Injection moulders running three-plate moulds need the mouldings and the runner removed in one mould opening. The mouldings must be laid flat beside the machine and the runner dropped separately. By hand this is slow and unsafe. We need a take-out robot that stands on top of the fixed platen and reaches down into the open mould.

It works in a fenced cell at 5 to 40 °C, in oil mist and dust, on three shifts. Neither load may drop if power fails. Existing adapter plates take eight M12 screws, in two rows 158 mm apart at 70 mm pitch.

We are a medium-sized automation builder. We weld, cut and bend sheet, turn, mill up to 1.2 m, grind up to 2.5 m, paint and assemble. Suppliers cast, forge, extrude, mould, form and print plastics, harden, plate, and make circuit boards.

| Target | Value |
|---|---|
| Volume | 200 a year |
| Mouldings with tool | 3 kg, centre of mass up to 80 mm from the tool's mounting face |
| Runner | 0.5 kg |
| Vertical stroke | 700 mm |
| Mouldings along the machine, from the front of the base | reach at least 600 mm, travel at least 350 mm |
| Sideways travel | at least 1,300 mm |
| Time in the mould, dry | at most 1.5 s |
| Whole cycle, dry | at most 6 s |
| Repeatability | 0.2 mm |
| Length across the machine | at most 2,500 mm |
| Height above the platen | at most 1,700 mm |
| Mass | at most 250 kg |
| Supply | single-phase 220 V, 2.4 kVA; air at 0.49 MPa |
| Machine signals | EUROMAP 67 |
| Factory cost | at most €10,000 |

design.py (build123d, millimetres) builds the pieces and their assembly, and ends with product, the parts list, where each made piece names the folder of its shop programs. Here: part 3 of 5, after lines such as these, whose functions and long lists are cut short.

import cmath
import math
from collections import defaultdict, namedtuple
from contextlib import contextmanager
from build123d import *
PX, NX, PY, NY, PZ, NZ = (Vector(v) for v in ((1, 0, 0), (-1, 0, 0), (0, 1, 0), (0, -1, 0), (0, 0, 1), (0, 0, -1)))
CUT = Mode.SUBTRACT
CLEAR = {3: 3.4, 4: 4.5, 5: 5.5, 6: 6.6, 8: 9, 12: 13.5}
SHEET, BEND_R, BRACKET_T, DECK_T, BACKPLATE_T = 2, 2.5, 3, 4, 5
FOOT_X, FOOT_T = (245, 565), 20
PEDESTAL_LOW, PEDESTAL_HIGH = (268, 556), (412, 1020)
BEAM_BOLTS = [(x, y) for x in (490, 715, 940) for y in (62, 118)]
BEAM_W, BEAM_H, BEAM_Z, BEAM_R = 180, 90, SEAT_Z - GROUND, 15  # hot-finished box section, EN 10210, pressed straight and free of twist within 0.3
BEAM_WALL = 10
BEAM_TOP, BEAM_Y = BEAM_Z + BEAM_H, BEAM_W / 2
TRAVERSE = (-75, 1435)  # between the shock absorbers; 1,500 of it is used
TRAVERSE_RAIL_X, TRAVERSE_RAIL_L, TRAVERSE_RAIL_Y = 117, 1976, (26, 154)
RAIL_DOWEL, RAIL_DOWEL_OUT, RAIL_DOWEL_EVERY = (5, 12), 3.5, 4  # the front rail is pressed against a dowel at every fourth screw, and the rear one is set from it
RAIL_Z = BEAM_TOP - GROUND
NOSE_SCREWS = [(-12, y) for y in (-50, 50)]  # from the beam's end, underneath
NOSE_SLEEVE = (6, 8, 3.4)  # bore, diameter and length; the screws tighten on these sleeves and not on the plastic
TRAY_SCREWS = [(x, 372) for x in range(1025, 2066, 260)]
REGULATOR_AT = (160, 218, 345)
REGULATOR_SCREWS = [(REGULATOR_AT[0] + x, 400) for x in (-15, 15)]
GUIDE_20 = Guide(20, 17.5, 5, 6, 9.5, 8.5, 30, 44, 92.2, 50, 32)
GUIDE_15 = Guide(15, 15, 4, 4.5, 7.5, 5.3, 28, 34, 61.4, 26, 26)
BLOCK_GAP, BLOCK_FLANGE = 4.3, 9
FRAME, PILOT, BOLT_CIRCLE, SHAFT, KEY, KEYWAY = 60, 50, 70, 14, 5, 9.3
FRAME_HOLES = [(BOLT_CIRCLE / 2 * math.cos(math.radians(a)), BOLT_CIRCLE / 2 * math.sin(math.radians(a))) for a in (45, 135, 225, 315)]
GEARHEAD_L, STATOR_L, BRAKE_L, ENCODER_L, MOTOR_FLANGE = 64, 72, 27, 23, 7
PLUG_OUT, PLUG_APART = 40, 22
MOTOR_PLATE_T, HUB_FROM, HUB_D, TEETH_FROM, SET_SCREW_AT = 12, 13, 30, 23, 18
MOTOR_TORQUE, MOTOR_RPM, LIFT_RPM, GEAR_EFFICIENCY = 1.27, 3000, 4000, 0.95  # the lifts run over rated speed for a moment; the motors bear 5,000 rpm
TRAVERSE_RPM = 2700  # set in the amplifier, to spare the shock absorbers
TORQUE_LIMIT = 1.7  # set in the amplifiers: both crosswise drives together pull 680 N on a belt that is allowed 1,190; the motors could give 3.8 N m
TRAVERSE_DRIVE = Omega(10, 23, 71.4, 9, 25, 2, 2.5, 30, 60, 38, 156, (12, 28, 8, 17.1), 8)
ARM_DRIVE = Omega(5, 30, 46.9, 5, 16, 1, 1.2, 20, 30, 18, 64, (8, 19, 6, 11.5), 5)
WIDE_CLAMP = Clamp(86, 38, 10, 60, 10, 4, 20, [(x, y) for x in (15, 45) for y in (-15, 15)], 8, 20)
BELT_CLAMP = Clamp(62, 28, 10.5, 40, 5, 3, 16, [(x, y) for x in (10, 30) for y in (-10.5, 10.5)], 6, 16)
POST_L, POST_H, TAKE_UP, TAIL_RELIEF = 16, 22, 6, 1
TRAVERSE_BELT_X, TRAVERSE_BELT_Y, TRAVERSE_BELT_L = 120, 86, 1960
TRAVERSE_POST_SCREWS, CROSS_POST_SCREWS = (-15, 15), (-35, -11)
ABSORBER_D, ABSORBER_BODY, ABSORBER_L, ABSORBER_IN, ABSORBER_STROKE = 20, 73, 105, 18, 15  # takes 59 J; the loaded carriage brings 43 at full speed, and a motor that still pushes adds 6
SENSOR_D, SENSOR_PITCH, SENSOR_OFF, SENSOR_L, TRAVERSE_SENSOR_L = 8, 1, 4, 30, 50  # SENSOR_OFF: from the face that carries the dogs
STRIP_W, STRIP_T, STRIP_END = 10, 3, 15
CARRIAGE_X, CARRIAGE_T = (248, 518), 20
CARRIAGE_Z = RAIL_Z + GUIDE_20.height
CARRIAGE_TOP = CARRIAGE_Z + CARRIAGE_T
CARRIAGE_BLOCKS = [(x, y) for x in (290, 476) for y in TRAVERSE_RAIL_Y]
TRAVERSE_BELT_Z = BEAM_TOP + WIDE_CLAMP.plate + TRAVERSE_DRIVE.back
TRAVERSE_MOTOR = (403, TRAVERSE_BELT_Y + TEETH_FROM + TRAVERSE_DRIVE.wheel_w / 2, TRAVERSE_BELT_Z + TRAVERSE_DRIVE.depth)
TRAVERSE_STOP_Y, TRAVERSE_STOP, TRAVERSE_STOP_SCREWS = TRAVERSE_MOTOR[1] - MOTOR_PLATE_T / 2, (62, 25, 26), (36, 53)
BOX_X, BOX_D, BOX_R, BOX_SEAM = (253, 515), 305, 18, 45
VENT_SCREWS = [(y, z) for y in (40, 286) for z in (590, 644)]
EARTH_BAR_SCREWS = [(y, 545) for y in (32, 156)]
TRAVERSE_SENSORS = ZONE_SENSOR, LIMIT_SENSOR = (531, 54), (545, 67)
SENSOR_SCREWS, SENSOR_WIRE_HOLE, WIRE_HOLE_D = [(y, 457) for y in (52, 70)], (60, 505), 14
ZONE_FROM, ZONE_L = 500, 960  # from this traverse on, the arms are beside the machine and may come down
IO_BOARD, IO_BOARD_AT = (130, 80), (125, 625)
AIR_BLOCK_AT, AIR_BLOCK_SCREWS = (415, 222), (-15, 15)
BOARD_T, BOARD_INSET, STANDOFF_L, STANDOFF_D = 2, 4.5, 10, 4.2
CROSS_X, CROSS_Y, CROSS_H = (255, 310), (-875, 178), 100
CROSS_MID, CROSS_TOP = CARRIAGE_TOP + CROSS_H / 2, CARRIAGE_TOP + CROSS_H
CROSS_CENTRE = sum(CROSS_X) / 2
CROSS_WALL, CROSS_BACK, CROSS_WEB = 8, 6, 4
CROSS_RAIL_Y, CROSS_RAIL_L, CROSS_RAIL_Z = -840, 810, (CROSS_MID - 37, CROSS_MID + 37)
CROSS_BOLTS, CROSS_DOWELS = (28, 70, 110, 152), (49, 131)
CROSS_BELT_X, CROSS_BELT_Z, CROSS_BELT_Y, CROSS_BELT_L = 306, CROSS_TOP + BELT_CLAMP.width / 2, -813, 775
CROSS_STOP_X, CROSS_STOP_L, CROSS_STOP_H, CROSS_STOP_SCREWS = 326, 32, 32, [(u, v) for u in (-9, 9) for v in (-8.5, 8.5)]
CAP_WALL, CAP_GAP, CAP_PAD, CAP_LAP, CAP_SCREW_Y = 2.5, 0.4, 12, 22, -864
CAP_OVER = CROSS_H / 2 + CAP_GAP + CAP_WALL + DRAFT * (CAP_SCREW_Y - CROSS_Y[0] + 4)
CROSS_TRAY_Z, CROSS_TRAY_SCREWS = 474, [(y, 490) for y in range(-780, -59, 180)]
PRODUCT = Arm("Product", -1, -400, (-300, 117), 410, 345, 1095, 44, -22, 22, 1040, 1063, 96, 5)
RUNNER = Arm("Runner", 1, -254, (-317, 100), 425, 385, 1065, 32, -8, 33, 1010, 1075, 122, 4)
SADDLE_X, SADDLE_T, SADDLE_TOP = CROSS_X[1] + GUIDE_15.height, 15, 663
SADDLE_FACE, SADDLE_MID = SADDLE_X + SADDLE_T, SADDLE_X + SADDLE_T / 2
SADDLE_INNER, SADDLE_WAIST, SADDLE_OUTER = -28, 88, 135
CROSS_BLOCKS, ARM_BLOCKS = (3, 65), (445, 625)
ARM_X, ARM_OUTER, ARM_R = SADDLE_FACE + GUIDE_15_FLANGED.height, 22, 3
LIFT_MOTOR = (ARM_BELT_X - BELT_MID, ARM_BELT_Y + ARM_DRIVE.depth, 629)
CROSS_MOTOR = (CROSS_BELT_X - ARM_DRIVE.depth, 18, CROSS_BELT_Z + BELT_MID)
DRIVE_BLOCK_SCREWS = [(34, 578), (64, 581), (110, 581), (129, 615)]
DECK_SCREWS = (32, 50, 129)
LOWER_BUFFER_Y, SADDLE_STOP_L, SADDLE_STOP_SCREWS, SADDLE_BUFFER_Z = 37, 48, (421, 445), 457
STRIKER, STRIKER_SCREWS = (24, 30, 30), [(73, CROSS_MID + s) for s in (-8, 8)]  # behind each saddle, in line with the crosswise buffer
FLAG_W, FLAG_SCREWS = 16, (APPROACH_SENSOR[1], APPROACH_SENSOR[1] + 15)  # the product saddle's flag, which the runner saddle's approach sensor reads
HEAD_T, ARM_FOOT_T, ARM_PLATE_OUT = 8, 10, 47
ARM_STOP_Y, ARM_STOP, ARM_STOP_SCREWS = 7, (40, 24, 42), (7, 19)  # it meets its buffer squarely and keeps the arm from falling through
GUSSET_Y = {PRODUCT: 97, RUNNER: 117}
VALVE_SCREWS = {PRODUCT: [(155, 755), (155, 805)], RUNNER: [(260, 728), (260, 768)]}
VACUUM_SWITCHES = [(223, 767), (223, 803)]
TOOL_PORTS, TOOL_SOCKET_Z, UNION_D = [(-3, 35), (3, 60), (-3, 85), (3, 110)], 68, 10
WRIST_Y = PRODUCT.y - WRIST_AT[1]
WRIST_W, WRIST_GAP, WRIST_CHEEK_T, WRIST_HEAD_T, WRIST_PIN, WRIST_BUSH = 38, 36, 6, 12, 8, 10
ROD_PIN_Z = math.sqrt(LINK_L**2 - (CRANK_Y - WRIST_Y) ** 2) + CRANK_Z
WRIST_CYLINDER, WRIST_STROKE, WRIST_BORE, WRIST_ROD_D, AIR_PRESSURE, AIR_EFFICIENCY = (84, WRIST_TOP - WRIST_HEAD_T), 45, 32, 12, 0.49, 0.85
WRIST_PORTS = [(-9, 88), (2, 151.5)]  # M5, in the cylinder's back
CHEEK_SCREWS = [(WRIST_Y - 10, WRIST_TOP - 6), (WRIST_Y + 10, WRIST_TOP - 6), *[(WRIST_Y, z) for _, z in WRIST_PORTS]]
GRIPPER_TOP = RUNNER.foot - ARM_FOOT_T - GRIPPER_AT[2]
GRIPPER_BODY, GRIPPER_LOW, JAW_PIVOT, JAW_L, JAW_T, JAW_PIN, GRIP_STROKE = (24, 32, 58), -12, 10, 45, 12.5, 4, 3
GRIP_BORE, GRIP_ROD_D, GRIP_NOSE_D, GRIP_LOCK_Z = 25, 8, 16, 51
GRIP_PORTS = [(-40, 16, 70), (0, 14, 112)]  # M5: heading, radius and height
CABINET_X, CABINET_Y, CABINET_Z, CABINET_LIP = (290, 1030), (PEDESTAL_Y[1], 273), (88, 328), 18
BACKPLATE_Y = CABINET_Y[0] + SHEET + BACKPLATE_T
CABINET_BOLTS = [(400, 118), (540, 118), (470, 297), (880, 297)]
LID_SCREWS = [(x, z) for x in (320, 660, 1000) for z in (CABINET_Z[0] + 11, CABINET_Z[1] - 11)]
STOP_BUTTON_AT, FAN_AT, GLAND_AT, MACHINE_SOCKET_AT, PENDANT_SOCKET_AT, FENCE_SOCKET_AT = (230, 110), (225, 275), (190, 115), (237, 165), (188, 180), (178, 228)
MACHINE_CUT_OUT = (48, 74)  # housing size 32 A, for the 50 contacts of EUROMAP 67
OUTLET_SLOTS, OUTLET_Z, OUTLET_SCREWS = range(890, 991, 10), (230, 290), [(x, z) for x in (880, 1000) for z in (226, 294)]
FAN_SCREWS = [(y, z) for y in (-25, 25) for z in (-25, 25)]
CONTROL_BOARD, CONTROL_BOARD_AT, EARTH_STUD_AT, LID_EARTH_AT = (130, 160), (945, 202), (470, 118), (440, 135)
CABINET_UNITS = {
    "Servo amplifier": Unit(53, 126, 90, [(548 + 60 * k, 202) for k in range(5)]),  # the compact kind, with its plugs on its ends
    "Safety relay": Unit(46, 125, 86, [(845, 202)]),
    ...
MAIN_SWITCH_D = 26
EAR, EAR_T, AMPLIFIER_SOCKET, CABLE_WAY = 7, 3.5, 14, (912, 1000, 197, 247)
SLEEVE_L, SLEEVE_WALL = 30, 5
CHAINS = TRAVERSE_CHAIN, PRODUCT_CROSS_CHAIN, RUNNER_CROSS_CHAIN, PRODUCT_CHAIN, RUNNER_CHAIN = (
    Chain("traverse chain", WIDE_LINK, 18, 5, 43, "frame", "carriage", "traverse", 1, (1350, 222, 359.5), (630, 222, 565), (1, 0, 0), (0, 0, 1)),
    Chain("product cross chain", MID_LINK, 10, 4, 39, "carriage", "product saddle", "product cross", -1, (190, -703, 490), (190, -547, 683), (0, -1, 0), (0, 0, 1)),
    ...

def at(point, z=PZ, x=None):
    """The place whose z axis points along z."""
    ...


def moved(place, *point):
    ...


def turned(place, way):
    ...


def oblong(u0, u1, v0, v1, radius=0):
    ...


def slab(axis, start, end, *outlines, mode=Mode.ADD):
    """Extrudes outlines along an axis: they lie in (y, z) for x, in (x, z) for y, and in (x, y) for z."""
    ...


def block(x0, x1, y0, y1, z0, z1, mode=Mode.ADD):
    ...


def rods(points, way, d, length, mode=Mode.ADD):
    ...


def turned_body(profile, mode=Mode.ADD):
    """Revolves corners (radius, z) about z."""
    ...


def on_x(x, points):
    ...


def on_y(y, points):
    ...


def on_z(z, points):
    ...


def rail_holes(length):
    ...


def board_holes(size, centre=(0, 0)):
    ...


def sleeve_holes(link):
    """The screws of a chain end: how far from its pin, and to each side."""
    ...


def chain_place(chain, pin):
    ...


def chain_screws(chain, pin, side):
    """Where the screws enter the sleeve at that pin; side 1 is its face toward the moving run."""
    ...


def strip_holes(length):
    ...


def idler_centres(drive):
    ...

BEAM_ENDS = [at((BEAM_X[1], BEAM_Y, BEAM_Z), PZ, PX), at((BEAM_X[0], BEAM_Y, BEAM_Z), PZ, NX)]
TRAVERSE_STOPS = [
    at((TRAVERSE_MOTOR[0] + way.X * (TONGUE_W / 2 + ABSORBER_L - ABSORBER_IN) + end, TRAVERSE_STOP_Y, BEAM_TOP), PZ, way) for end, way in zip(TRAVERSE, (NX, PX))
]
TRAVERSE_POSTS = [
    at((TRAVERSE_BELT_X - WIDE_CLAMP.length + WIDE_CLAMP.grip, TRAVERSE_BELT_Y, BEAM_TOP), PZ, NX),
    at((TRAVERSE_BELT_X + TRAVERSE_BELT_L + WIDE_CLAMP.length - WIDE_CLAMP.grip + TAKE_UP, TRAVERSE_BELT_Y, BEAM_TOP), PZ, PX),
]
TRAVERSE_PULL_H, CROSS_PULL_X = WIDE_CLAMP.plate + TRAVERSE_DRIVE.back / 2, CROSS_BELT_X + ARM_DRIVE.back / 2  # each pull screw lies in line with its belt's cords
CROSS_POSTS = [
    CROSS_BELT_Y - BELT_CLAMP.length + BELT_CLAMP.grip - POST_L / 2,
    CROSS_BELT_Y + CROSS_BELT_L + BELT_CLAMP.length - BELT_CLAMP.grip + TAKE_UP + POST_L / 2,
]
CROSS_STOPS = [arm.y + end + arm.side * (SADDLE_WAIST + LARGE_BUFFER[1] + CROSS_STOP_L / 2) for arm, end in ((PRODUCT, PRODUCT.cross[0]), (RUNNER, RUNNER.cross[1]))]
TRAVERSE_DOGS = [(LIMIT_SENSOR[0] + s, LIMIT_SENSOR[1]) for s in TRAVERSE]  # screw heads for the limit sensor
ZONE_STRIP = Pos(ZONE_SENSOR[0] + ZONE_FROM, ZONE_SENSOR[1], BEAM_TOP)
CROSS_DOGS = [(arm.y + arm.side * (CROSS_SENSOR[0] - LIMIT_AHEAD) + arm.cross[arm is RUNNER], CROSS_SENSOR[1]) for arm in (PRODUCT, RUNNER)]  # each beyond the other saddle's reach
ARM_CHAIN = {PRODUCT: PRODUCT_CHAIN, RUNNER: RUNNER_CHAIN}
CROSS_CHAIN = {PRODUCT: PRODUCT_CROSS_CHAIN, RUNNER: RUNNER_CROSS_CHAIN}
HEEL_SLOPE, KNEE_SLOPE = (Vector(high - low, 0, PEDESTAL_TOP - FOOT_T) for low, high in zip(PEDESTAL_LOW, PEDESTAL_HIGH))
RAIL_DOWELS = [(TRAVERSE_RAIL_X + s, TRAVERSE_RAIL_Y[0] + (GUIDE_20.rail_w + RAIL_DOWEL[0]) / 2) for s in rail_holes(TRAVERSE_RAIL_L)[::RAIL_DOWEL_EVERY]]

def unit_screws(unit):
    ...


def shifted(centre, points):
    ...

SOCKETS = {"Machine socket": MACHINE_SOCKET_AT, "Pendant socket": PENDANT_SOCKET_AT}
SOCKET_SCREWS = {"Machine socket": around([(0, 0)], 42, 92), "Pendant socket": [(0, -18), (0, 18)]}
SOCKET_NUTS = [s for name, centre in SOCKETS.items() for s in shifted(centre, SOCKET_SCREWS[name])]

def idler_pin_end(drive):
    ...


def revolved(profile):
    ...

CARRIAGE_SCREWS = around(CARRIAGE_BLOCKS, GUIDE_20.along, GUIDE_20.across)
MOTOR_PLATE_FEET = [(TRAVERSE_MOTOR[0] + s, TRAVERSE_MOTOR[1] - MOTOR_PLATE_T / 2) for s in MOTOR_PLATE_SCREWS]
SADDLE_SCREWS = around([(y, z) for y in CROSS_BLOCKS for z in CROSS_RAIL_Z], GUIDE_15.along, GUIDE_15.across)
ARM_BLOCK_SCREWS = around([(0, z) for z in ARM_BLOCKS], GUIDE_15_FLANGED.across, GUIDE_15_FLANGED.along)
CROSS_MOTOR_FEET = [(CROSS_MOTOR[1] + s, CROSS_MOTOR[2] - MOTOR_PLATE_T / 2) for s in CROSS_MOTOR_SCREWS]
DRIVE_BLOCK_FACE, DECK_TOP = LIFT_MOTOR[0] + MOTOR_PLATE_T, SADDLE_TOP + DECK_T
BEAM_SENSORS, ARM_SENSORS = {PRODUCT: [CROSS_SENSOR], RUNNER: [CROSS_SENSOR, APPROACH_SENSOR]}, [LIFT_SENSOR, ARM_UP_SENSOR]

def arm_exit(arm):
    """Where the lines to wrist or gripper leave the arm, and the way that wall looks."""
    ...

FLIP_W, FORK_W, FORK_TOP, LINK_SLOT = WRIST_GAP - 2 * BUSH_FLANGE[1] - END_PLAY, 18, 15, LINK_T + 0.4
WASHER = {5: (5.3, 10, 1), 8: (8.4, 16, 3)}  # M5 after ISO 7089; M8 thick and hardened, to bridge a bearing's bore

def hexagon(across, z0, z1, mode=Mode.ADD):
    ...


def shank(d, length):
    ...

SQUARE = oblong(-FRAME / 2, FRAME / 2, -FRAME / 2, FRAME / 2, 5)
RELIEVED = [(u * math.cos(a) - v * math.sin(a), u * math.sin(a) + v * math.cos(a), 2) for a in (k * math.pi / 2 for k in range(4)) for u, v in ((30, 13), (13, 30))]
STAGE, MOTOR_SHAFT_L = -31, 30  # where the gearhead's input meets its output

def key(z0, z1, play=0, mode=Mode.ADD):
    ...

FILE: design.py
def make_servo_stator():
    """Drawn about its flange."""
    with BuildPart() as p:
        slab("z", -MOTOR_FLANGE, 0, SQUARE)
        slab("z", -STATOR_L, 0, RELIEVED)
        turned_body([(0, 0), (PILOT / 2 - 0.02, 0), (PILOT / 2 - 0.02, 2.5), (PILOT / 2 - 0.5, 3), (0, 3)])
        turned_body([(0, 3), (7.05, 3), (7.05, -10), (16.05, -10), (16.05, 8 - STATOR_L), (0, 8 - STATOR_L)], CUT)
        rods(on_z(0, FRAME_HOLES), NZ, CLEAR[4], MOTOR_FLANGE, CUT)
    return p.part


def make_servo_rotor():
    with BuildPart() as p:
        turned_body([(0, 8.05 - STATOR_L), (16, 8.05 - STATOR_L), (16, -10.05), (SHAFT / 2, -10.05), (SHAFT / 2, MOTOR_SHAFT_L - 0.8), (SHAFT / 2 - 0.8, MOTOR_SHAFT_L), (0, MOTOR_SHAFT_L)])
        key(8, MOTOR_SHAFT_L - 2)
    return p.part


def make_holding_brake():
    with BuildPart() as p:
        slab("z", -BRAKE_L, 0, RELIEVED)
    return p.part


MOTOR_PLUGS = [(PLUG_OUT, side * PLUG_APART / 2, -ENCODER_L / 2) for side in (-1, 1)]


def make_encoder():
    """The motor's end cap, with the keyed power and encoder plugs."""
    with BuildPart() as p:
        slab("z", -ENCODER_L, 0, RELIEVED)
        chamfer(p.faces().sort_by(Axis.Z)[0].edges(), 1.5)
        rods(MOTOR_PLUGS, NX, 15, 16)
    return p.part


def make_belt(drive, length):
    """The straight run: its back lies in z = 0."""
    root, tip, low = 0.265 * drive.pitch, 0.175 * drive.pitch, -drive.back - drive.tooth
    teeth = [c for k in range(length // drive.pitch) for s in [(k + 0.5) * drive.pitch] for c in ((s - root, -drive.back), (s - tip, low), (s + tip, low), (s + root, -drive.back))]
    with BuildPart() as p:
        slab("y", -drive.belt_w / 2, drive.belt_w / 2, [(0, 0), (0, -drive.back), *teeth, (length, -drive.back), (length, 0)])
    return p.part


def omega(drive, inset):
    """The belt's back, or its toothed face, from one idler round the pulley to the other."""
    centre, r_idler, r_pulley = Vector(idler_centres(drive)[1]), drive.idler_d / 2 + inset, drive.tip_d / 2 + drive.back - inset
    slant = math.atan2(centre.Y, centre.X) + math.acos((r_idler + r_pulley) / centre.length)
    normal, floor = Vector(math.cos(slant), math.sin(slant)), drive.idler_d / 2 - 0.04 - inset
    start, leave, meet = centre + Vector(floor, -math.sqrt(r_idler**2 - floor**2)), centre - normal * r_idler, normal * r_pulley
    middle = centre + ((start + leave) / 2 - centre).normalized() * r_idler
    twin = lambda v: Vector(v.X, -v.Y)
    return Face(Wire([Edge.make_three_point_arc(start, middle, leave), Edge.make_line(leave, meet), Edge.make_three_point_arc(meet, (-r_pulley, 0), twin(meet)),
                      Edge.make_line(twin(meet), twin(leave)), Edge.make_three_point_arc(twin(leave), twin(middle), twin(start)), Edge.make_line(twin(start), start)]))


def make_belt_loop(drive):
    """The stretch of belt that the idlers lift round the pulley."""
    lift = Pos(0, 0, TEETH_FROM + (drive.wheel_w - drive.belt_w) / 2)
    with BuildPart() as p:
        extrude(lift * omega(drive, 0), amount=drive.belt_w, dir=PZ)
        extrude(lift * omega(drive, drive.back), amount=drive.belt_w, dir=PZ, mode=CUT)  # smooth, and closed along the straight run
    return p.part


def link_cheeks(link, inner, x0, x1, eye, hollow=None):
    """Both outer or both inner cheeks from x0 to x1, round about the pin at eye, and hollowed for the neighbour's."""
    r, far = link.height / 2, link.width / 2 - (link.wall if inner else 0)
    with BuildPart(mode=Mode.PRIVATE) as p:
        for side in (-1, 1):
            near = far - link.wall
            block(x0, x1, side * near, side * (far - 0.1 * inner), -r, r)
            rods([(eye, side * near, 0)], PY * side, link.height, link.wall - 0.1 * inner)
            if inner:
                rods([(eye, side * near, 0)], PY * side, 0.4 * link.height, 2 * link.wall)
        if hollow is not None:
            rods([(hollow, -link.width, 0)], PY, link.height + 0.6, 2 * link.width, CUT)
        if not inner:
            rods([(eye, -link.width, 0)], PY, 0.4 * link.height + 0.1, 2 * link.width, CUT)
    return p.part


def make_chain_link(link):
    r, lap, room = link.height / 2, 0.42 * link.height, link.width / 2 - 2 * link.wall
    outer, inner = link_cheeks(link, False, 0, link.pitch - lap, 0, link.pitch), link_cheeks(link, True, lap, link.pitch, link.pitch, 0)
    with BuildPart() as p:
        add([outer, inner])
        block(r + 0.5, link.pitch - r - 0.5, -link.width / 2, link.width / 2, -r, r)
        block(r, link.pitch - r, -room, room, -r, r, CUT)
        for side in (-1, 1):
            bars = [oblong(r + 0.5, 0.44 * link.pitch, -room, room), oblong(0.56 * link.pitch, 0.82 * link.pitch, -room, room)]
            slab("z", side * r, side * (r - link.wall), *bars)
    return p.part


def make_chain_end(link, fixed):
    """A sleeve that grips the cables, with the cheeks for the first or the last link."""
    r, room = link.height / 2, link.width / 2 - 2 * link.wall
    cheeks = link_cheeks(link, fixed, -r - 1, 0, 0)
    with BuildPart() as p:
        block(-r - SLEEVE_L, -r - 0.5, -link.width / 2, link.width / 2, -r - 1, r + 1)
        block(-r - SLEEVE_L, -r, -room, room, SLEEVE_WALL - r - 1, r + 1 - SLEEVE_WALL, CUT)
        add(cheeks)
        rods(on_z(-r - 1, sleeve_holes(link)), PZ, 4, link.height + 2, CUT)
    return p.part


# ---------------------------------------------------------------- air and electrical parts

AIR_INLET_D, ELBOW_STUD, ELBOW_OUT, ELBOW_UP, UNION_IN = 13.157, 3, 8, 13, 16
GRIP_CYLINDER_D, GRIP_PISTON, GRIP_NOSE, TONGUE_TOP = 32, (85, 105), 11, 23
WRIST_PISTON, WRIST_SWITCH = (93, 104), (12, 96, 144)
VALVE_ISLANDS = {PRODUCT: (143, 203, 745, 815, 36), RUNNER: (248, 272, 718, 778, 30)}  # from x, to x, from z, to z, depth
VACUUM_SWITCH_L, FITTING_IN, REGULATOR_PORT, AIR_BLOCK, LAMP_IN, BUTTON_IN, SOCKET_IN, FAN_T, BAR_T = 30, 8, 32, (30, 40, 21), 30, 30, 22, 25, 8


def make_sensor(length):
    """Drawn about its sensing face."""
    return revolved([(0, 0), (3.6, 0), (4, 0.4), (4, length), (0, length)])


WRIST_ELBOWS = [at((x, WRIST_Y + WRIST_W / 2, z), PY, PZ) for x, z in WRIST_PORTS]
GRIP_ELBOWS = [Rot(0, 0, heading) * at((r, 0, z), PX, PZ) for heading, r, z in GRIP_PORTS]


def make_wrist_cylinder():
    (low, high), floor, back, (x, z0, z1) = WRIST_CYLINDER, WRIST_PISTON[0] - 1, WRIST_Y + WRIST_W / 2, WRIST_SWITCH
    with BuildPart() as p:
        slab("z", low, high, oblong(-WRIST_GAP / 2, WRIST_GAP / 2, WRIST_Y - WRIST_W / 2, back, 3))
        block(x - 2, x + 2, back, back + 4, z0, z1)
        rods([(0, WRIST_Y, floor)], PZ, WRIST_BORE, WRIST_PISTON[1] - WRIST_PISTON[0] + WRIST_STROKE, CUT)
        rods([(0, WRIST_Y, low)], PZ, WRIST_ROD_D + 0.05, floor - low, CUT)
        for port, way in zip(WRIST_ELBOWS, (PZ, NZ)):
            rods([port.position], NY, 5, 5, CUT)
            rods([port.position], NY, 2.5, 11, CUT)
            rods([moved(port, 0, 0, -9)], way, 2.5, 5, CUT)
        for way in (PX, NX):
            rods(on_x(way.X * WRIST_GAP / 2, CHEEK_SCREWS[2:]), -way, 4, 8, CUT)
    return p.part


def piston_rod(stud, shoulder, rod, piston, bore):
    r = bore / 2 - 0.025
    return revolved([(0, shoulder - 6.5), (stud / 2, shoulder - 6.5), (stud / 2, shoulder), (rod / 2, shoulder), (rod / 2, piston[0]), (r, piston[0]), (r, piston[1]), (0, piston[1])])


def make_wrist_rod():
    return piston_rod(8, ROD_PIN_Z + FORK_TOP, WRIST_ROD_D, WRIST_PISTON, WRIST_BORE)


def make_grip_cylinder():
    low, r, (z0, z1) = GRIPPER_BODY[2], GRIP_CYLINDER_D / 2, GRIP_PISTON
    with BuildPart() as p:
        turned_body([(4.025, low - GRIP_NOSE), (8, low - GRIP_NOSE), (8, low), (r - 3, low), (r, low + 3), (r, low + 18), (r - 2, low + 20), (r - 2, GRIPPER_TOP),
                     (8, GRIPPER_TOP), (8, GRIPPER_TOP + ARM_FOOT_T), (0, GRIPPER_TOP + ARM_FOOT_T), (0, z1), (GRIP_BORE / 2, z1), (GRIP_BORE / 2, z0 - GRIP_STROKE), (4.025, z0 - GRIP_STROKE)])
        for port, way in zip(GRIP_ELBOWS, (PZ, NZ)):
            rods([port.position], turned(port, NZ), 5, 5, CUT)
            rods([moved(port, 0, 0, -5)], way, 2.5, 13, CUT)
    return p.part


def make_grip_rod():
    return piston_rod(5, TONGUE_TOP, GRIP_ROD_D, GRIP_PISTON, GRIP_BORE)


def make_valve_island(arm):
    """Drawn on its gusset, with y toward the arm's middle."""
    x0, x1, z0, z1, depth = VALVE_ISLANDS[arm]
    with BuildPart() as p:
        block(x0, x1, 0, depth - 4, z0, z1)
        slab("y", 0, depth, *[oblong(x + 0.4, x + 11.6, z0, z1 - 2, 1) for x in range(x0, x1, 12)])
        rods(on_y(0, VALVE_SCREWS[arm]), PY, 4, 8, CUT)
        if arm.side > 0:
            mirror(about=Plane.XZ, mode=Mode.REPLACE)
    return p.part


def make_vacuum_switch():
    """Drawn on the panel's face."""
    with BuildPart() as p:
        slab("z", -BRACKET_T - VACUUM_SWITCH_L, 0, oblong(-7.95, 7.95, -7.95, 7.95, 1))
        slab("z", 0, 5, oblong(-12, 12, -12, 12, 2))
        slab("z", 4.5, 5, oblong(-9, 9, -2, 8, 1), mode=CUT)
        slab("x", -4, 4, *[[(s * 7.9, -BRACKET_T - 0.05), (s * 8.5, -BRACKET_T - 0.05), (s * 7.9, -BRACKET_T - 4)] for s in (-1, 1)])
    return p.part


def make_tool_fitting():
    """Drawn on its plate's face; it has a collet at each end."""
    with BuildPart() as p:
        hexagon(12, 0, 4)
        turned_body([(2, -UNION_IN), (4.5, -UNION_IN), (4.5, 1.5 - UNION_IN), (3.5, 1.5 - UNION_IN), (3.5, 3 - UNION_IN), (UNION_D / 2, 3 - UNION_IN), (UNION_D / 2, 9), (3.5, 9), (3.5, 10.5), (4.5, 10.5), (4.5, 12), (2, 12)])
        rods([(0, 0, 0)], PZ, 4, 4, CUT)
    return p.part


def make_air_elbow():
    """Drawn on its port; the swivelling collet points along x."""
    with BuildPart() as p:
        hexagon(8, 0, 3)
        turned_body(shank(5, ELBOW_STUD) + [(4, 0), (4, ELBOW_OUT + 4, 1), (0, ELBOW_OUT + 4)])
        rods([(0, 0, ELBOW_OUT)], PX, 7.5, ELBOW_UP)
        rods([(0, 0, -ELBOW_STUD)], PZ, 2.5, ELBOW_STUD + ELBOW_OUT + 2.5, CUT)
        rods([(0, 0, ELBOW_OUT)], PX, 4, ELBOW_UP, CUT)
    return p.part


def make_tool_socket():
    with BuildPart() as p:
        hexagon(14, 0, 4)
        turned_body([(0, -FITTING_IN), (6, -FITTING_IN), (6, 4), (6.8, 4), (6.8, 16), (4.5, 16), (4.5, 10), (0, 10)])
    return p.part


def make_regulator():
    """Drawn about its ports: bowl below, knob above, gauge behind."""
    with BuildPart() as p:
        slab("z", -25, 25, oblong(-24, 24, -24, 24, 5))
        turned_body([(0, -159), (4, -159), (4, -142), (20, -142, 12), (20, -25), (15, -25), (15, 36), (13.5, 36), (13.5, 66, 3), (0, 66)])
        rods([(-REGULATOR_PORT, 0, 0)], PX, 18, 2 * REGULATOR_PORT)
        rods([(-REGULATOR_PORT, 0, 0)], PX, AIR_INLET_D, 10, CUT)  # G1/4, ISO 228
        rods([(0, 24, 0)], PY, 38, 16)
    return p.part


def make_air_block():
    length, width, height = AIR_BLOCK
    with BuildPart() as p:
        slab("z", 0, height, oblong(-length / 2, length / 2, -width / 2, width / 2, 2))
        rods([(0, s, 0) for s in AIR_BLOCK_SCREWS], PZ, CLEAR[4], height, CUT)
    return p.part


def make_lamp():
    return revolved([(0, -LAMP_IN), (11, -LAMP_IN), (11, 0), (14.5, 0), (14.5, 4), (12.5, 4), (12.5, 13, 8), (0, 13)])


def make_stop_button():
    return revolved([(0, -BUTTON_IN), (8, -BUTTON_IN), (8, 0), (10, 0), (10, 6), (6, 6), (6, 10), (14, 10), (14, 20, 6), (0, 20)])


def make_vent_filter():
    (y0, z0), (y1, z1) = min(VENT_SCREWS), max(VENT_SCREWS)
    with BuildPart() as p:
        slab("x", -BAR_T, 0, oblong(y0 - 7, y1 + 7, z0 - 7, z1 + 7, 4))
        rods(on_x(0, VENT_SCREWS), NX, 4, BAR_T, CUT)
    return p.part


def make_outlet_filter():
    (x0, z0), (x1, z1) = min(OUTLET_SCREWS), max(OUTLET_SCREWS)
    with BuildPart() as p:
        slab("y", -BAR_T, 0, oblong(x0 - 7, x1 + 7, z0 - 7, z1 + 7, 4))
        rods(on_y(0, OUTLET_SCREWS), NY, 4, BAR_T, CUT)
    return p.part


def make_fan_filter():
    with BuildPart() as p:
        slab("x", -BAR_T, 0, oblong(-31, 31, -31, 31, 4))
        slab("x", -BAR_T, 2 - BAR_T, *[oblong(-19, 19, s - 2.5, s + 2.5, 2) for s in range(-24, 25, 8)], mode=CUT)
        rods(on_x(0, FAN_SCREWS), NX, CLEAR[4], BAR_T, CUT)
    return p.part


def make_earth_bar():
    (y0, z), (y1, _) = EARTH_BAR_SCREWS
    with BuildPart() as p:
        block(-BAR_T, 0, y0 - 6, y1 + 6, z - 5, z + 5)
        rods(on_x(0, EARTH_BAR_SCREWS), NX, 4, BAR_T, CUT)
    return p.part


def make_cabinet_unit(name):
    """Drawn on the backplate, with its terminals in front."""
    unit = CABINET_UNITS[name]
    w, h = unit.width / 2, unit.height / 2
    with BuildPart() as p:
        slab("y", 0, unit.depth - 3, oblong(-w, w, -h, h, 2))
        slab("y", 0, unit.depth, *[oblong(2 - w, w - 2, s * h / 2 - 8, s * h / 2 + 8) for s in (-1, 1)])
        slab("y", 0, EAR_T, oblong(-8, 8, -h - EAR - 4.5, h + EAR + 4.5, 3))
        rods([(0, 0, s * (h + EAR)) for s in (-1, 1)], PY, CLEAR[4], EAR_T, CUT)
        if name == "Servo amplifier":
            slab("z", h, h + 3, *[oblong(s * AMPLIFIER_SOCKET - 6, s * AMPLIFIER_SOCKET + 6, 39, 83) for s in (-1, 1)])
            slab("z", -h, h, *[oblong(w - 8, w, y, y + 3) for y in range(6, 34, 6)], mode=CUT)
        if name == "Breaker":
            lid = CABINET_Y[1] - BACKPLATE_Y
            rods([(0, 0, 0)], PY, 8, lid)
            rods([(0, lid - 3, 0)], PY, MAIN_SWITCH_D, 8)
            slab("y", lid, lid + 16, oblong(-3, 3, -12, 12, 2))
    return p.part


def make_fan():
    with BuildPart() as p:
        slab("x", 0, FAN_T, oblong(-30, 30, -30, 30, 4))
        rods([(0, 0, 0)], PX, 57, FAN_T, CUT)
        rods([(0, 0, 0)], PX, 26, FAN_T)
        slab("x", FAN_T - 3, FAN_T, oblong(-29, 29, -1.5, 1.5), oblong(-1.5, 1.5, -29, 29))
        rods(on_x(0, FAN_SCREWS), PX, 4, 10, CUT)
    return p.part


def make_machine_socket():
    """Drawn on the cabinet's end: a size 32 A housing with two inserts of 25 contacts, after EUROMAP 67."""
    w, h = (side / 2 - 0.2 for side in MACHINE_CUT_OUT)
    with BuildPart() as p:
        slab("x", -4, 0, oblong(-28.5, 28.5, -51, 51, 4))
        slab("x", -24, SOCKET_IN, oblong(-w, w, -h, h, 3))
        slab("x", -24, -10, *[oblong(y - 9.5, y + 9.5, 3 - h, h - 3, 2) for y in (-11, 11)], mode=CUT)
        rods(on_x(0, SOCKET_SCREWS["Machine socket"]), NX, CLEAR[4], 4, CUT)
    return p.part


def make_pendant_socket():
    with BuildPart() as p:
        slab("x", -4, 0, oblong(-14, 14, -24, 24, 10))
        rods([(-16, 0, 0)], PX, 22, SOCKET_IN + 16)
        rods([(-16, 0, 0)], PX, 18, 10, CUT)
        rods(on_x(0, SOCKET_SCREWS["Pendant socket"]), NX, CLEAR[4], 4, CUT)
    return p.part


# ---------------------------------------------------------------- where each copy goes, and in which order

# The button screws and the short screws in beam, decks and tool plate stretch too little to stay tight: they are bought with a dry nylon patch (DIN 267-28), which does not harm ABS.
# The other screws, the studs and the piston rods on the carriage, saddles and arms, and all belt screws, go in with medium thread locker.
# Paint is masked on the rail seats, the beam's seat and the wrist's inner faces, and under earth terminals and the cabinet's bolts.

PLACES, BODIES, STEPS = defaultdict(list), {"frame": []}, [[]]
JOINS, JOINTS, STOPS, LOOPS, COUPLES, DRIVES = [], [], [], [], [], []
HOME = Location()


def xyz(v):
    return [round(c, 4) for c in Vector(v)]


def place(name, places, body):
    """Gives copies of a piece their places and their body."""
    first = len(PLACES[name]) + 1
    PLACES[name] += places if isinstance(places, list) else [places]
    copies = [f"{name}-{k}" for k in range(first, len(PLACES[name]) + 1)]
    BODIES.setdefault(body, []).extend(copies)
    return copies


def step(copies, way, travel):
    STEPS[-1].append({"put": copies, "from": xyz(way), "travel": travel} if way else {"put": copies})


def put(name, places, body, way=None, travel=80):
    copies = place(name, places, body)
    step(copies, way, travel)
    return copies[0] if len(copies) == 1 else copies

def thread_in(name, spot, body):
    copies = place(name, spot, body)
    STEPS[-1].append({"put": copies, "in_place": "threaded"})
    return copies[0]


@contextmanager
def group(name, way, travel, first=None):
    """What is put in here is built aside; first is a short move that frees the group from its place."""
    STEPS.append([])
    yield
    steps = STEPS.pop()
    STEPS[-1] += [{"group": name, "steps": steps}, {"put": ["@" + name], **({"path": [xyz(first), xyz(way * travel)]} if first else {"from": xyz(way), "travel": travel})}]


def screws(d, length, points, face, body, kind="Screw", sink=0):
    return put(f"{kind} M{d}x{length}", [at(Vector(p) - face * sink, face) for p in points], body, face, length + sink + 2)


def buttons(d, length, points, face, body):
    return screws(d, length, points, face, body, "Button screw")


def join(how, *pairs):
    JOINS.extend([a, b, how] for a, b in pairs)


def clinch_nuts(points, back, sheet, body, *way_out):
    """back is the way that the sheet's far face looks; way_out leads from there into the open."""
    nuts = place("Clinch nut", [at(p, back) for p in points], body)
    STEPS[-1].append({"put": nuts, "path": [xyz(move) for move in (back * 6, *way_out)]})
    join("press", *[(nut, sheet) for nut in nuts])


def joint(name, kind, on, moves, point, axis, **more):
    JOINTS.append({"name": name, "type": kind, "on": on, "moves": moves, "at": xyz(point), "axis": xyz(axis), **more})


def stops(name, ends, *pairs):
    STOPS.extend({"joint": name, "at": end, "between": list(pair)} for end, pair in zip(ends, pairs))


def side_of(arm, *point):
    """A point of a saddle or an arm, in the robot."""
    x, y, z = point
    return Vector(x, arm.y + arm.side * y, z)


def sides_of(arm, points):
    return [side_of(arm, *p) for p in points]


def fit_rail(name, guide, length, spot, body):
    up = turned(spot, PZ)
    put(name, spot, body, up, 30)
    screws(guide.screw, 16, [moved(spot, s, 0, guide.rail_h) for s in rail_holes(length)], up, body, sink=guide.bore_depth)


def fit_strip(name, length, spot, body):
    up = turned(spot, PZ)
    put(name, spot, body, up, 20)
    screws(3, 8, [moved(spot, s, 0, STRIP_T) for s in strip_holes(length)], up, body, "Sunk screw")


def fit_clamp(prefix, clamp, spot, body):
    up = turned(spot, PZ)
    put(f"{prefix}belt clamp".capitalize(), spot, body, up, 30)
    screws(clamp.screw, clamp.screw_l, [moved(spot, x, y, clamp.height) for x, y in clamp.holes], up, body)


def fit_belt(name, prefix, clamp, spot, length, body):
    ends, up = [spot, spot * Pos(length, 0, 0) * Rot(0, 0, 180)], turned(spot, PZ)
    put(f"{prefix}tooth plate".capitalize(), ends, body, up, 30)
    belt = thread_in(name, spot, body)
    for end in ends:
        fit_clamp(prefix, clamp, end, body)
    return belt


Drive = namedtuple("Drive", "axis omega spot body pulley idlers motor gearhead plugs")


def fit_drive(axis, omega_drive, spot, body, plugs, braked=False):
    """Idlers, gearhead, servo motor and pulley on a motor plate; plugs is the way that the motor's plugs point."""
    out, prefix = turned(spot, PZ), "Traverse " if omega_drive is TRAVERSE_DRIVE else ""
    named = lambda name: (prefix + name).capitalize()
    shaft, rotor, idlers = f"{axis} pulley", f"{axis} rotor", []
    for k, centre in enumerate(idler_centres(omega_drive), 1):
        pin, wheel, end = spot * Pos(*centre), f"{axis} idler {k}", idler_pin_end(omega_drive)
        put(named("idler pin"), pin, body, out, 10)
        with group(wheel, out, 30):
            idlers.append(put(named("idler"), pin, wheel))
            for z, way in ((TEETH_FROM, -out), (end - omega_drive.bearing[2], out)):
                rings = place(named("outer ring"), pin * Pos(0, 0, z), wheel) + place(named("inner ring"), pin * Pos(0, 0, z), body)
                step(rings, way, 22)
                join("press", (rings[0], idlers[-1]))
                if z == TEETH_FROM:
                    put(named("bearing spacer"), pin * Pos(0, 0, z + omega_drive.bearing[2]), body, out, 22)
        put(f"Washer M{omega_drive.screw}", pin * Pos(0, 0, end), body, out, 15)
        screws(omega_drive.screw, 45 if prefix else 40, [moved(pin, 0, 0, end + WASHER[omega_drive.screw][2])], out, body, "Screw" if prefix else "Button screw")
        joint(wheel, "hinge", body, wheel, pin.position, out)
    gearhead = place(named("gearhead"), spot, body) + place(named("gearhead output"), spot, shaft) + place(named("gearhead input"), at(spot.position, out, plugs), rotor)
    step(gearhead, -out, 60)
    screws(5, 20, [moved(spot, x, y, MOTOR_PLATE_T) for x, y in FRAME_HOLES], out, body)
    flange, kind = at(moved(spot, 0, 0, -GEARHEAD_L), out, plugs), "Lift " if braked else ""
    cap = flange * Pos(0, 0, -STATOR_L - BRAKE_L * braked)
    motor = place(f"{kind}servo motor".capitalize(), flange, body) + place(f"{kind}servo rotor".capitalize(), flange, rotor) + place(f"{kind}encoder".capitalize(), cap, body)
    step(motor + (place("Holding brake", flange * Pos(0, 0, -STATOR_L), body) if braked else []), -out, 40)
    screws(4, 16, [moved(flange, x, y, -MOTOR_FLANGE) for x, y in FRAME_HOLES], -out, body)
    pulley_copy = put(named("pulley"), spot, shaft, out, 45)
    put("Set screw", at(moved(spot, HUB_D / 2, 0, SET_SCREW_AT), turned(spot, PX)), shaft, turned(spot, PX), 10)
    joint(shaft, "hinge", body, shaft, spot.position, out)
    joint(rotor, "hinge", body, rotor, spot.position, out)
    lead = omega_drive.pitch * omega_drive.teeth
    force, speed = omega_drive.ratio * GEAR_EFFICIENCY * 2000 * math.pi / lead, (LIFT_RPM if braked else TRAVERSE_RPM if prefix else MOTOR_RPM) / 60 / omega_drive.ratio * lead
    DRIVES.append({"joint": axis, "by": motor[:2], "rated": int(MOTOR_TORQUE * force), "peak": int(TORQUE_LIMIT * force), "speed": int(speed), "brake": braked})
    return Drive(axis, omega_drive, spot, body, pulley_copy, idlers, motor, gearhead, [moved(cap, *plug) for plug in MOTOR_PLUGS])


def close_drive(drive, belt):
    """The belt's loop goes round the pulley: the idlers roll on the belt's back, and the gearhead ties the pulley to the rotor."""
    loop = thread_in(belt.rsplit("-", 1)[0] + " loop", drive.spot, drive.body)
    COUPLES.extend({"follows": f"{drive.axis} idler {k}", "drive": drive.axis, "between": [idler, belt], "friction": True} for k, idler in enumerate(drive.idlers, 1))
    COUPLES.append({"follows": f"{drive.axis} pulley", "drive": f"{drive.axis} idler 1", "between": [drive.pulley, drive.idlers[0]], "belt": loop, "crossed": True})
    COUPLES.append({"follows": f"{drive.axis} rotor", "drive": f"{drive.axis} pulley", "ratio": drive.omega.ratio, "between": drive.gearhead[:0:-1], "unit": True})


def fit_chain_end(chain, fixed, side, sheet=SHEET):
    pin, body = (chain.fixed, chain.on) if fixed else (chain.moving, chain.to)
    face = Vector(chain.rise) * side
    put(f"{chain.link.name} chain {'pin' if fixed else 'eye'} end", chain_place(chain, pin), body, -face, 30)
    buttons(4, 6 if sheet == SHEET else 8, [s + face * sheet for s in chain_screws(chain, pin, side)], face, body)


def chain_headings(chain, shift=0):
    """Each link's heading, with the moving end shifted: the bend lies at the links' stops, and the rest of the half turn is the upper run's camber."""
    span = Vector(chain.moving) - Vector(chain.fixed)
    goal = complex(span.dot(Vector(chain.along)) + chain.sign * shift, span.dot(Vector(chain.rise)))

    def headings(start, turn):
        past = start + turn / chain.bend
        return [min(max((k - start) * chain.bend, 0), turn) + (180 - turn) * max(k - past, 0) / (chain.count + 1 - past) for k in range(1, chain.count + 1)]

    def miss(start, turn):
        return sum(cmath.rect(chain.link.pitch, math.radians(h)) for h in headings(start, turn)) - goal

    start, turn = (chain.count + goal.real / chain.link.pitch - 180 / chain.bend) / 2 + 0.5, 170
    while abs(error := miss(start, turn)) > 1e-5:
        a, b = (miss(start + 1e-4, turn) - error) / 1e-4, (miss(start, turn + 1e-4) - error) / 1e-4
        det = (a.conjugate() * b).imag
        start, turn = start - 0.8 * (error.conjugate() * b).imag / det, turn - 0.8 * (a.conjugate() * error).imag / det
    return headings(start, turn)


def chain_bends(chain, shift=0):
    """The bend at each link's hinge; the pin that closes the chain between its two halves is left out."""
    headings = chain_headings(chain, shift)
    return [b - a for k, (a, b) in enumerate(zip([0] + headings, headings + [180])) if k != chain.closing]


def link_places(chain):
    pin, places = Vector(), []
    for heading in chain_headings(chain):
        places.append(Pos(pin) * Rot(0, -heading, 0))
        pin = moved(places[-1], chain.link.pitch, 0, 0)
    return [chain_place(chain, chain.fixed) * spot for spot in places]


def fit_chain(chain):
    bodies, axis = [chain.on] + [f"{chain.name} {k + 1}" for k in range(chain.count)] + [chain.to], turned(chain_place(chain, chain.fixed), NY)
    places = link_places(chain)
    pins = [spot.position for spot in places] + [chain.moving]
    for k, (spot, bend) in enumerate(zip(places, chain_bends(chain)), 1):
        thread_in(f"{chain.link.name} chain link", spot, bodies[k])
        on, pin, way = (bodies[k - 1], pins[k - 1], axis) if k <= chain.closing else (bodies[k + 1], pins[k], -axis)
        joint(bodies[k], "hinge", on, bodies[k], pin, way, range=[round(-bend - 0.3, 1), round(chain.bend + 4 - bend, 1)], limp=True)
    LOOPS.append({"between": bodies[chain.closing : chain.closing + 2], "at": xyz(pins[chain.closing]), "axis": xyz(axis)})


def fit_board(name, size, spot, body):
    """spot is the board's underside."""
    up = turned(spot, PZ)
    put(name, spot, body, up, 30)
    buttons(3, 6, [moved(spot, x, y, BOARD_T) for x, y in board_holes(size)], up, body)


def fit_standoffs(size, spot, sheet, body):
    for copy in put("Standoff", [spot * Pos(x, y, -STANDOFF_L) for x, y in board_holes(size)], body, turned(spot, NZ), 15):
        join("press", (copy, sheet))


def fit_panel_part(name, point, face, body, nut, sheet=SHEET):
    put(name, at(point, face), body, face, 40)
    put(nut, at(Vector(point) - face * sheet, -face), body, -face, 30)


CONTROL_BOARD_SPOT = at((CONTROL_BOARD_AT[0], BACKPLATE_Y - BACKPLATE_T + STANDOFF_L, CONTROL_BOARD_AT[1]), PY, NX)
IO_BOARD_SPOT = at((BOX_X[0] + STANDOFF_L, *IO_BOARD_AT), PX, PY)


def fit_pedestal():
    foot = put("Foot plate", HOME, "frame")
    front = put("Pedestal front", HOME, "frame", PZ, 30)
    heel = put("Heel web", at((PEDESTAL_LOW[0], BEAM_Y, FOOT_T), PY.cross(HEEL_SLOPE), HEEL_SLOPE), "frame", PY, 160)
    knee = put("Knee web", at((PEDESTAL_LOW[1], BEAM_Y, FOOT_T), KNEE_SLOPE.cross(PY), KNEE_SLOPE), "frame", PY, 160)
    seat = put("Beam seat", HOME, "frame", PY, 160)
    rear = put("Pedestal rear", HOME, "frame", PY, 40)
    join("weld", *[(side, plate) for side in (front, rear) for plate in (foot, heel, knee, seat)])


def fit_cabinet():
    x0, x1 = CABINET_X
    with group("cabinet", PY, 40):
        shell = put("Cabinet shell", HOME, "frame")
        inlet = put("Cabinet inlet end", HOME, "frame", NX, 20)
        join("weld", (inlet, shell), (put("Cabinet button end", HOME, "frame", PX, 20), shell))
        for row, inward in ((LID_SCREWS[::2], PZ), (LID_SCREWS[1::2], NZ)):
            clinch_nuts(on_y(CABINET_Y[1] - SHEET, row), NY, shell, "frame", inward * 30, PY * 30)
        clinch_nuts(on_x(x0 + SHEET, SOCKET_NUTS), PX, inlet, "frame", PY * 130)
        join("snap", (put("Cable entry", HOME, "frame", PZ, 10), shell))
        put("Fan", Pos(x0 + SHEET, *FAN_AT), "frame", PX, 30)
        put("Fan filter", Pos(x0, *FAN_AT), "frame", NX, 20)
        buttons(4, 16, on_x(x0 - BAR_T, shifted(FAN_AT, FAN_SCREWS)), NX, "frame")
        for name, centre in SOCKETS.items():
            put(name, Pos(x0, *centre), "frame", NX, 30)
            buttons(4, 8, on_x(x0 - 4, shifted(centre, SOCKET_SCREWS[name])), NX, "frame")
        fit_panel_part("Mains gland", (x0, *GLAND_AT), NX, "frame", "Lock nut M16")
        fit_panel_part("Fence socket", (x0, *FENCE_SOCKET_AT), NX, "frame", "Lock nut M12")
        with group("backplate", PY, 130):
            fit_standoffs(CONTROL_BOARD, CONTROL_BOARD_SPOT, put("Backplate", HOME, "frame"), "frame")
            fit_board("Control board", CONTROL_BOARD, CONTROL_BOARD_SPOT, "frame")
            for name, unit in CABINET_UNITS.items():
                put(name, [Pos(x, BACKPLATE_Y, z) for x, z in unit.places], "frame", PY, 100)
                buttons(4, 8, on_y(BACKPLATE_Y + EAR_T, unit_screws(unit)), PY, "frame")
            put("Earth lug", at(on_y(BACKPLATE_Y, [EARTH_STUD_AT])[0], PY), "frame", PY, 20)
            buttons(4, 8, on_y(BACKPLATE_Y + EAR_T, [EARTH_STUD_AT]), PY, "frame")
    screws(8, 16, on_y(BACKPLATE_Y, CABINET_BOLTS), PY, "frame")
    fit_panel_part("Stop button", (x1, *STOP_BUTTON_AT), PX, "frame", "Lock nut M16")
    with group("lid", PY, 30):
        put("Cabinet lid", HOME, "frame")
        put("Outlet filter", Pos(0, CABINET_Y[1], 0), "frame", NY, 20)
        buttons(4, 8, on_y(CABINET_Y[1] + SHEET, OUTLET_SCREWS), PY, "frame")
        buttons(4, 10, on_y(CABINET_Y[1] + SHEET, [LID_EARTH_AT]), PY, "frame")
        for name, depth in (("Earth lug", 0), ("Earth nut", EAR_T)):
            put(name, at(on_y(CABINET_Y[1] - depth, [LID_EARTH_AT])[0], NY), "frame", NY, 12)
    buttons(4, 6, on_y(CABINET_Y[1] + SHEET, LID_SCREWS), PY, "frame")


def fit_traverse_beam():
    beam = put("Traverse beam", HOME, "frame", PZ, 40)
    screws(12, 25, on_z(BEAM_TOP, BEAM_BOLTS), PZ, "frame", sink=BEAM_H - BEAM_WALL)
    for dowel in put("Dowel 5x12", [Pos(x, y, RAIL_Z + RAIL_DOWEL_OUT - RAIL_DOWEL[1]) for x, y in RAIL_DOWELS], "frame", PZ, 15):
        join("press", (dowel, beam))
    for y in TRAVERSE_RAIL_Y:
        fit_rail("Traverse rail", GUIDE_20, TRAVERSE_RAIL_L, Pos(TRAVERSE_RAIL_X, y, RAIL_Z), "frame")
    for x, y in CARRIAGE_BLOCKS[::-1]:
        put("Traverse block", Pos(x, y, RAIL_Z), "carriage", NX, x)
    with group("tray", PY, 30):
        put("Traverse tray", HOME, "frame")
        fit_chain_end(TRAVERSE_CHAIN, True, -1)
    buttons(5, 10, on_y(BEAM_W + SHEET, TRAY_SCREWS), PY, "frame")
    put("Regulator bracket", HOME, "frame", PY, 30)
    buttons(5, 10, on_y(BEAM_W + BRACKET_T, REGULATOR_SCREWS), PY, "frame")
    put("Filter regulator", Pos(*REGULATOR_AT), "frame", NZ, 60)
    put("Regulator nut", Pos(*REGULATOR_AT) * Pos(0, 0, 25 + BRACKET_T), "frame", PZ, 45)
    buttons(5, 8, on_z(BEAM_TOP, TRAVERSE_DOGS), PZ, "frame")
    fit_strip("Zone strip", ZONE_L, ZONE_STRIP, "frame")


def fit_carriage():
    spot = at(TRAVERSE_MOTOR, NY, NZ)
    with group("carriage", PZ, 60):
        put("Carriage plate", HOME, "carriage")
        for dowel in put("Dowel 8x16", [Pos(CROSS_CENTRE, y, CARRIAGE_TOP - 9) for y in CROSS_DOWELS], "carriage", PZ, 15):
            join("press", (dowel, "Carriage plate-1"))
        with group("traverse drive", PZ, 60):
            plate = put("Traverse motor plate", spot, "carriage")
            drive = fit_drive("traverse", TRAVERSE_DRIVE, spot, "carriage", NZ)
        screws(6, 25, on_z(CARRIAGE_Z, MOTOR_PLATE_FEET), NZ, "carriage", sink=7)
        put("Sensor bracket", HOME, "carriage", PX, 20)
        buttons(4, 8, on_x(CARRIAGE_X[1] + SHEET, SENSOR_SCREWS), PX, "carriage")
        for name, (x, y) in zip(("zone", "limit"), TRAVERSE_SENSORS):
            with group(f"{name} sensor", PZ, 55):
                put("Traverse sensor", Pos(x, y, BEAM_TOP + SENSOR_OFF), "carriage")
                put("Sensor nut", Pos(x, y, CARRIAGE_TOP), "carriage", PZ, 10)
            put("Sensor nut", at((x, y, CARRIAGE_TOP - SHEET), NZ), "carriage", NZ, 50)
    screws(5, 16, on_z(CARRIAGE_TOP, CARRIAGE_SCREWS), PZ, "carriage", sink=9)
    absorbers = []
    for stop in TRAVERSE_STOPS:
        with group(f"traverse stop {len(absorbers) + 1}", turned(stop, PX), 10):
            put("Traverse stop", stop, "frame")
            face = at(moved(stop, 0, 0, TRAVERSE_STOP[2] / 2), turned(stop, NX))
            absorbers.append(put("Shock absorber", face, "frame", turned(stop, NX), 25))
            put("Absorber lock nut", face, "frame", turned(stop, NX), ABSORBER_L)
        screws(8, 25, [moved(stop, s, 0, TRAVERSE_STOP[2]) for s in TRAVERSE_STOP_SCREWS], PZ, "frame", sink=9)
    belt = fit_belt("Traverse belt", "Traverse ", WIDE_CLAMP, Pos(TRAVERSE_BELT_X, TRAVERSE_BELT_Y, TRAVERSE_BELT_Z), TRAVERSE_BELT_L, "frame")
    close_drive(drive, belt)
    for post, length in zip(TRAVERSE_POSTS, (30, 35)):
        put("Traverse belt post", post, "frame", PZ, 30)
        screws(6, 25, [moved(post, POST_L / 2, s, POST_H) for s in TRAVERSE_POST_SCREWS], PZ, "frame", sink=7)
        screws(WIDE_CLAMP.pull, length, [moved(post, POST_L, 0, TRAVERSE_PULL_H)], turned(post, PX), "frame")
    for k, end in enumerate(BEAM_ENDS, 1):
        seats = [moved(end, x, y, -NOSE_SLEEVE[2]) for x, y in NOSE_SCREWS]
        with group(f"nose cover {k}", turned(end, PX), 100):
            cover = put("Nose cover", end, "frame")
            join("press", *[(sleeve, cover) for sleeve in put("Cover sleeve", [Pos(seat) for seat in seats], "frame", NZ, 8)])
        buttons(5, 10, seats, NZ, "frame")
    joint("traverse", "slide", "frame", "carriage", (TRAVERSE_MOTOR[0], BEAM_Y, CARRIAGE_Z), PX, range=list(TRAVERSE))
    stops("traverse", TRAVERSE, *[(plate, absorber) for absorber in absorbers])
    return drive


def fit_cross_beam():
    x0, x1 = CROSS_X
    put("Cross beam", HOME, "carriage", PZ, 20)
    screws(8, 25, [(CROSS_CENTRE, y, CROSS_TOP) for y in CROSS_BOLTS], PZ, "carriage", sink=CROSS_H - CROSS_WALL)
    for z in CROSS_RAIL_Z:
        fit_rail("Cross rail", GUIDE_15, CROSS_RAIL_L, at((x1, CROSS_RAIL_Y, z), PX, PY), "carriage")
    for y, arm in sorted(((side_of(arm, 0, s, 0).Y, arm) for arm in (PRODUCT, RUNNER) for s in CROSS_BLOCKS), reverse=True):
        put("Cross block", [at((x1, y, z), PX, PY) for z in CROSS_RAIL_Z], f"{arm.name.lower()} saddle", NY, y - CROSS_Y[0] + 40)
    buttons(5, 8, on_x(x1, CROSS_DOGS), PX, "carriage")
    buffers = []
    for y, way in zip(CROSS_STOPS, (PY, NY)):
        stop = at((x1, y, CROSS_MID), PX, way)
        put("Cross stop", stop, "carriage", PX, 30)
        screws(5, 35, [moved(stop, u, v, CROSS_STOP_H) for u, v in CROSS_STOP_SCREWS], PX, "carriage", sink=5.5)
        buffers.append(put("Large buffer", at(moved(stop, CROSS_STOP_L / 2, 0, CROSS_STOP_X - x1), way), "carriage", way, 15))
    with group("cross tray", NX, 30):
        put("Cross tray", HOME, "carriage")
        for chain in CROSS_CHAIN.values():
            fit_chain_end(chain, True, -1)
    buttons(5, 8, on_x(x0 - SHEET, CROSS_TRAY_SCREWS), NX, "carriage")
    put("Cross cap", at((CROSS_CENTRE, CROSS_Y[0], CROSS_MID), PZ, NY), "carriage", NY, 30)
    for way in (PZ, NZ):
        buttons(4, 10, [Vector(CROSS_CENTRE, CAP_SCREW_Y, CROSS_MID) + way * CAP_OVER], way, "carriage")
    return buffers


def fit_saddle(arm):
    """Returns its two drives, its buffers and its striker."""
    name, home, out = arm.name.lower(), Pos(0, arm.y, 0), PY * arm.side
    body, named = f"{name} saddle", lambda piece: f"{arm.name} {piece}"
    with group(body, PX, 200, first=(0, 0, 2)):
        put(named("saddle plate"), home, body)
        spot = at(side_of(arm, *CROSS_MOTOR), NZ, PX)
        with group(f"{name} cross drive", NX, 30):
            put("Cross motor plate", spot, body)
            cross = fit_drive(f"{name} cross", ARM_DRIVE, spot, body, NX)
        screws(6, 20, sides_of(arm, on_x(SADDLE_FACE, CROSS_MOTOR_FEET)), PX, body, sink=7)
        striker = put("Cross striker", at(side_of(arm, SADDLE_X, STRIKER_SCREWS[0][0], CROSS_MID), NX, PY), body, NX, 30)
        screws(6, 20, sides_of(arm, on_x(SADDLE_FACE, STRIKER_SCREWS)), PX, body, sink=7)
        for sensors, face, plate, way in ((BEAM_SENSORS[arm], CROSS_X[1], SADDLE_X, NX), (ARM_SENSORS, ARM_X, SADDLE_FACE, PX)):
            put("Saddle sensor", [at(p - way * SENSOR_OFF, -way) for p in sides_of(arm, on_x(face, sensors))], body, way, 15)
            put("Sensor nut", [at(p, way) for p in sides_of(arm, on_x(plate, sensors))], body, way, 26)
        ends = (("Large buffer", ARM_STOP_Y, SADDLE_TOP, PZ), ("Buffer", LOWER_BUFFER_Y, arm.low, NZ))
        buffers = [put(kind, at(side_of(arm, SADDLE_MID, y, z), way), body, way, 15) for kind, y, z, way in ends]
        if arm is PRODUCT:
            stop = Pos(side_of(arm, SADDLE_MID, SADDLE_INNER, 0))
            put("Saddle stop", stop, body, PY, 20)
            screws(5, 50, [moved(stop, 0, SADDLE_STOP_L, z) for z in SADDLE_STOP_SCREWS], PY, body, sink=10)
            buffers.append(put("Buffer", at(moved(stop, 0, SADDLE_STOP_L, SADDLE_BUFFER_Z), PY), body, PY, 15))
            put("Approach flag", Pos(side_of(arm, 0, SADDLE_INNER, 0)), body, PY, 20)
            buttons(4, 8, [side_of(arm, SADDLE_MID, SADDLE_INNER - SHEET, z) for z in FLAG_SCREWS], PY, body)
    screws(4, 12, sides_of(arm, on_x(SADDLE_FACE, SADDLE_SCREWS)), PX, body, sink=7.5)
    put("Arm block", [at(side_of(arm, ARM_X, 0, z), NX, PZ) for z in ARM_BLOCKS], body, PX, 30)
    screws(4, 16, sides_of(arm, on_x(SADDLE_FACE + BLOCK_FLANGE, ARM_BLOCK_SCREWS)), PX, body)
    spot = at(side_of(arm, *LIFT_MOTOR), PX, -out)
    with group(f"{name} lift drive", PZ, 100):
        put(named("drive block"), home, body)
        lift = fit_drive(f"{name} lift", ARM_DRIVE, spot, body, PY, braked=True)
    screws(5, 35, sides_of(arm, on_x(DRIVE_BLOCK_FACE, DRIVE_BLOCK_SCREWS)), PX, body)
    with group(f"{name} deck", PZ, 40):
        plate, upright = put(named("deck"), home, body), put(named("gusset"), home, body, PZ, 20)
        join("weld", (plate, upright), (put(named("chain lug"), home, body, -out, 20), upright))
        fit_chain_end(CROSS_CHAIN[arm], False, -1 if arm is PRODUCT else 1, DECK_T)
        fit_chain_end(ARM_CHAIN[arm], True, -1, BRACKET_T)
        put(named("valve island"), Pos(side_of(arm, 0, GUSSET_Y[arm], 0)), body, -out, 20)
        buttons(4, 8, sides_of(arm, on_y(GUSSET_Y[arm] + BRACKET_T, VALVE_SCREWS[arm])), out, body)
        if arm is PRODUCT:
            for switch in put("Vacuum switch", [at(p, out) for p in sides_of(arm, on_y(GUSSET_Y[arm] + BRACKET_T, VACUUM_SWITCHES))], body, out, 40):
                join("snap", (switch, upright))
    screws(5, 12, [side_of(arm, SADDLE_MID, y, DECK_TOP) for y in DECK_SCREWS], PZ, body)
    return cross, lift, buffers, striker


def fit_cross_belt():
    belt = fit_belt("Cross belt", "", BELT_CLAMP, at((CROSS_BELT_X, CROSS_BELT_Y, CROSS_BELT_Z), NX, PY), CROSS_BELT_L, "carriage")
    for y, way, length in zip(CROSS_POSTS, (NY, PY), (30, 35)):
        put("Cross belt post", Pos(CROSS_PULL_X, y, CROSS_TOP), "carriage", PZ, 30)
        screws(6, 25, [(CROSS_PULL_X + s, y, CROSS_TOP + POST_H) for s in CROSS_POST_SCREWS], PZ, "carriage", sink=7)
        screws(BELT_CLAMP.pull, length, [Vector(CROSS_PULL_X, y, CROSS_BELT_Z) + way * POST_L / 2], way, "carriage")
    return belt


PORT_PLATE_SPOT = Pos(ARM_X + PRODUCT.depth, PRODUCT.y, PRODUCT.foot)


def exit_way(arm):
    return side_of(arm, *arm_exit(arm)[1]) - side_of(arm, 0, 0, 0)
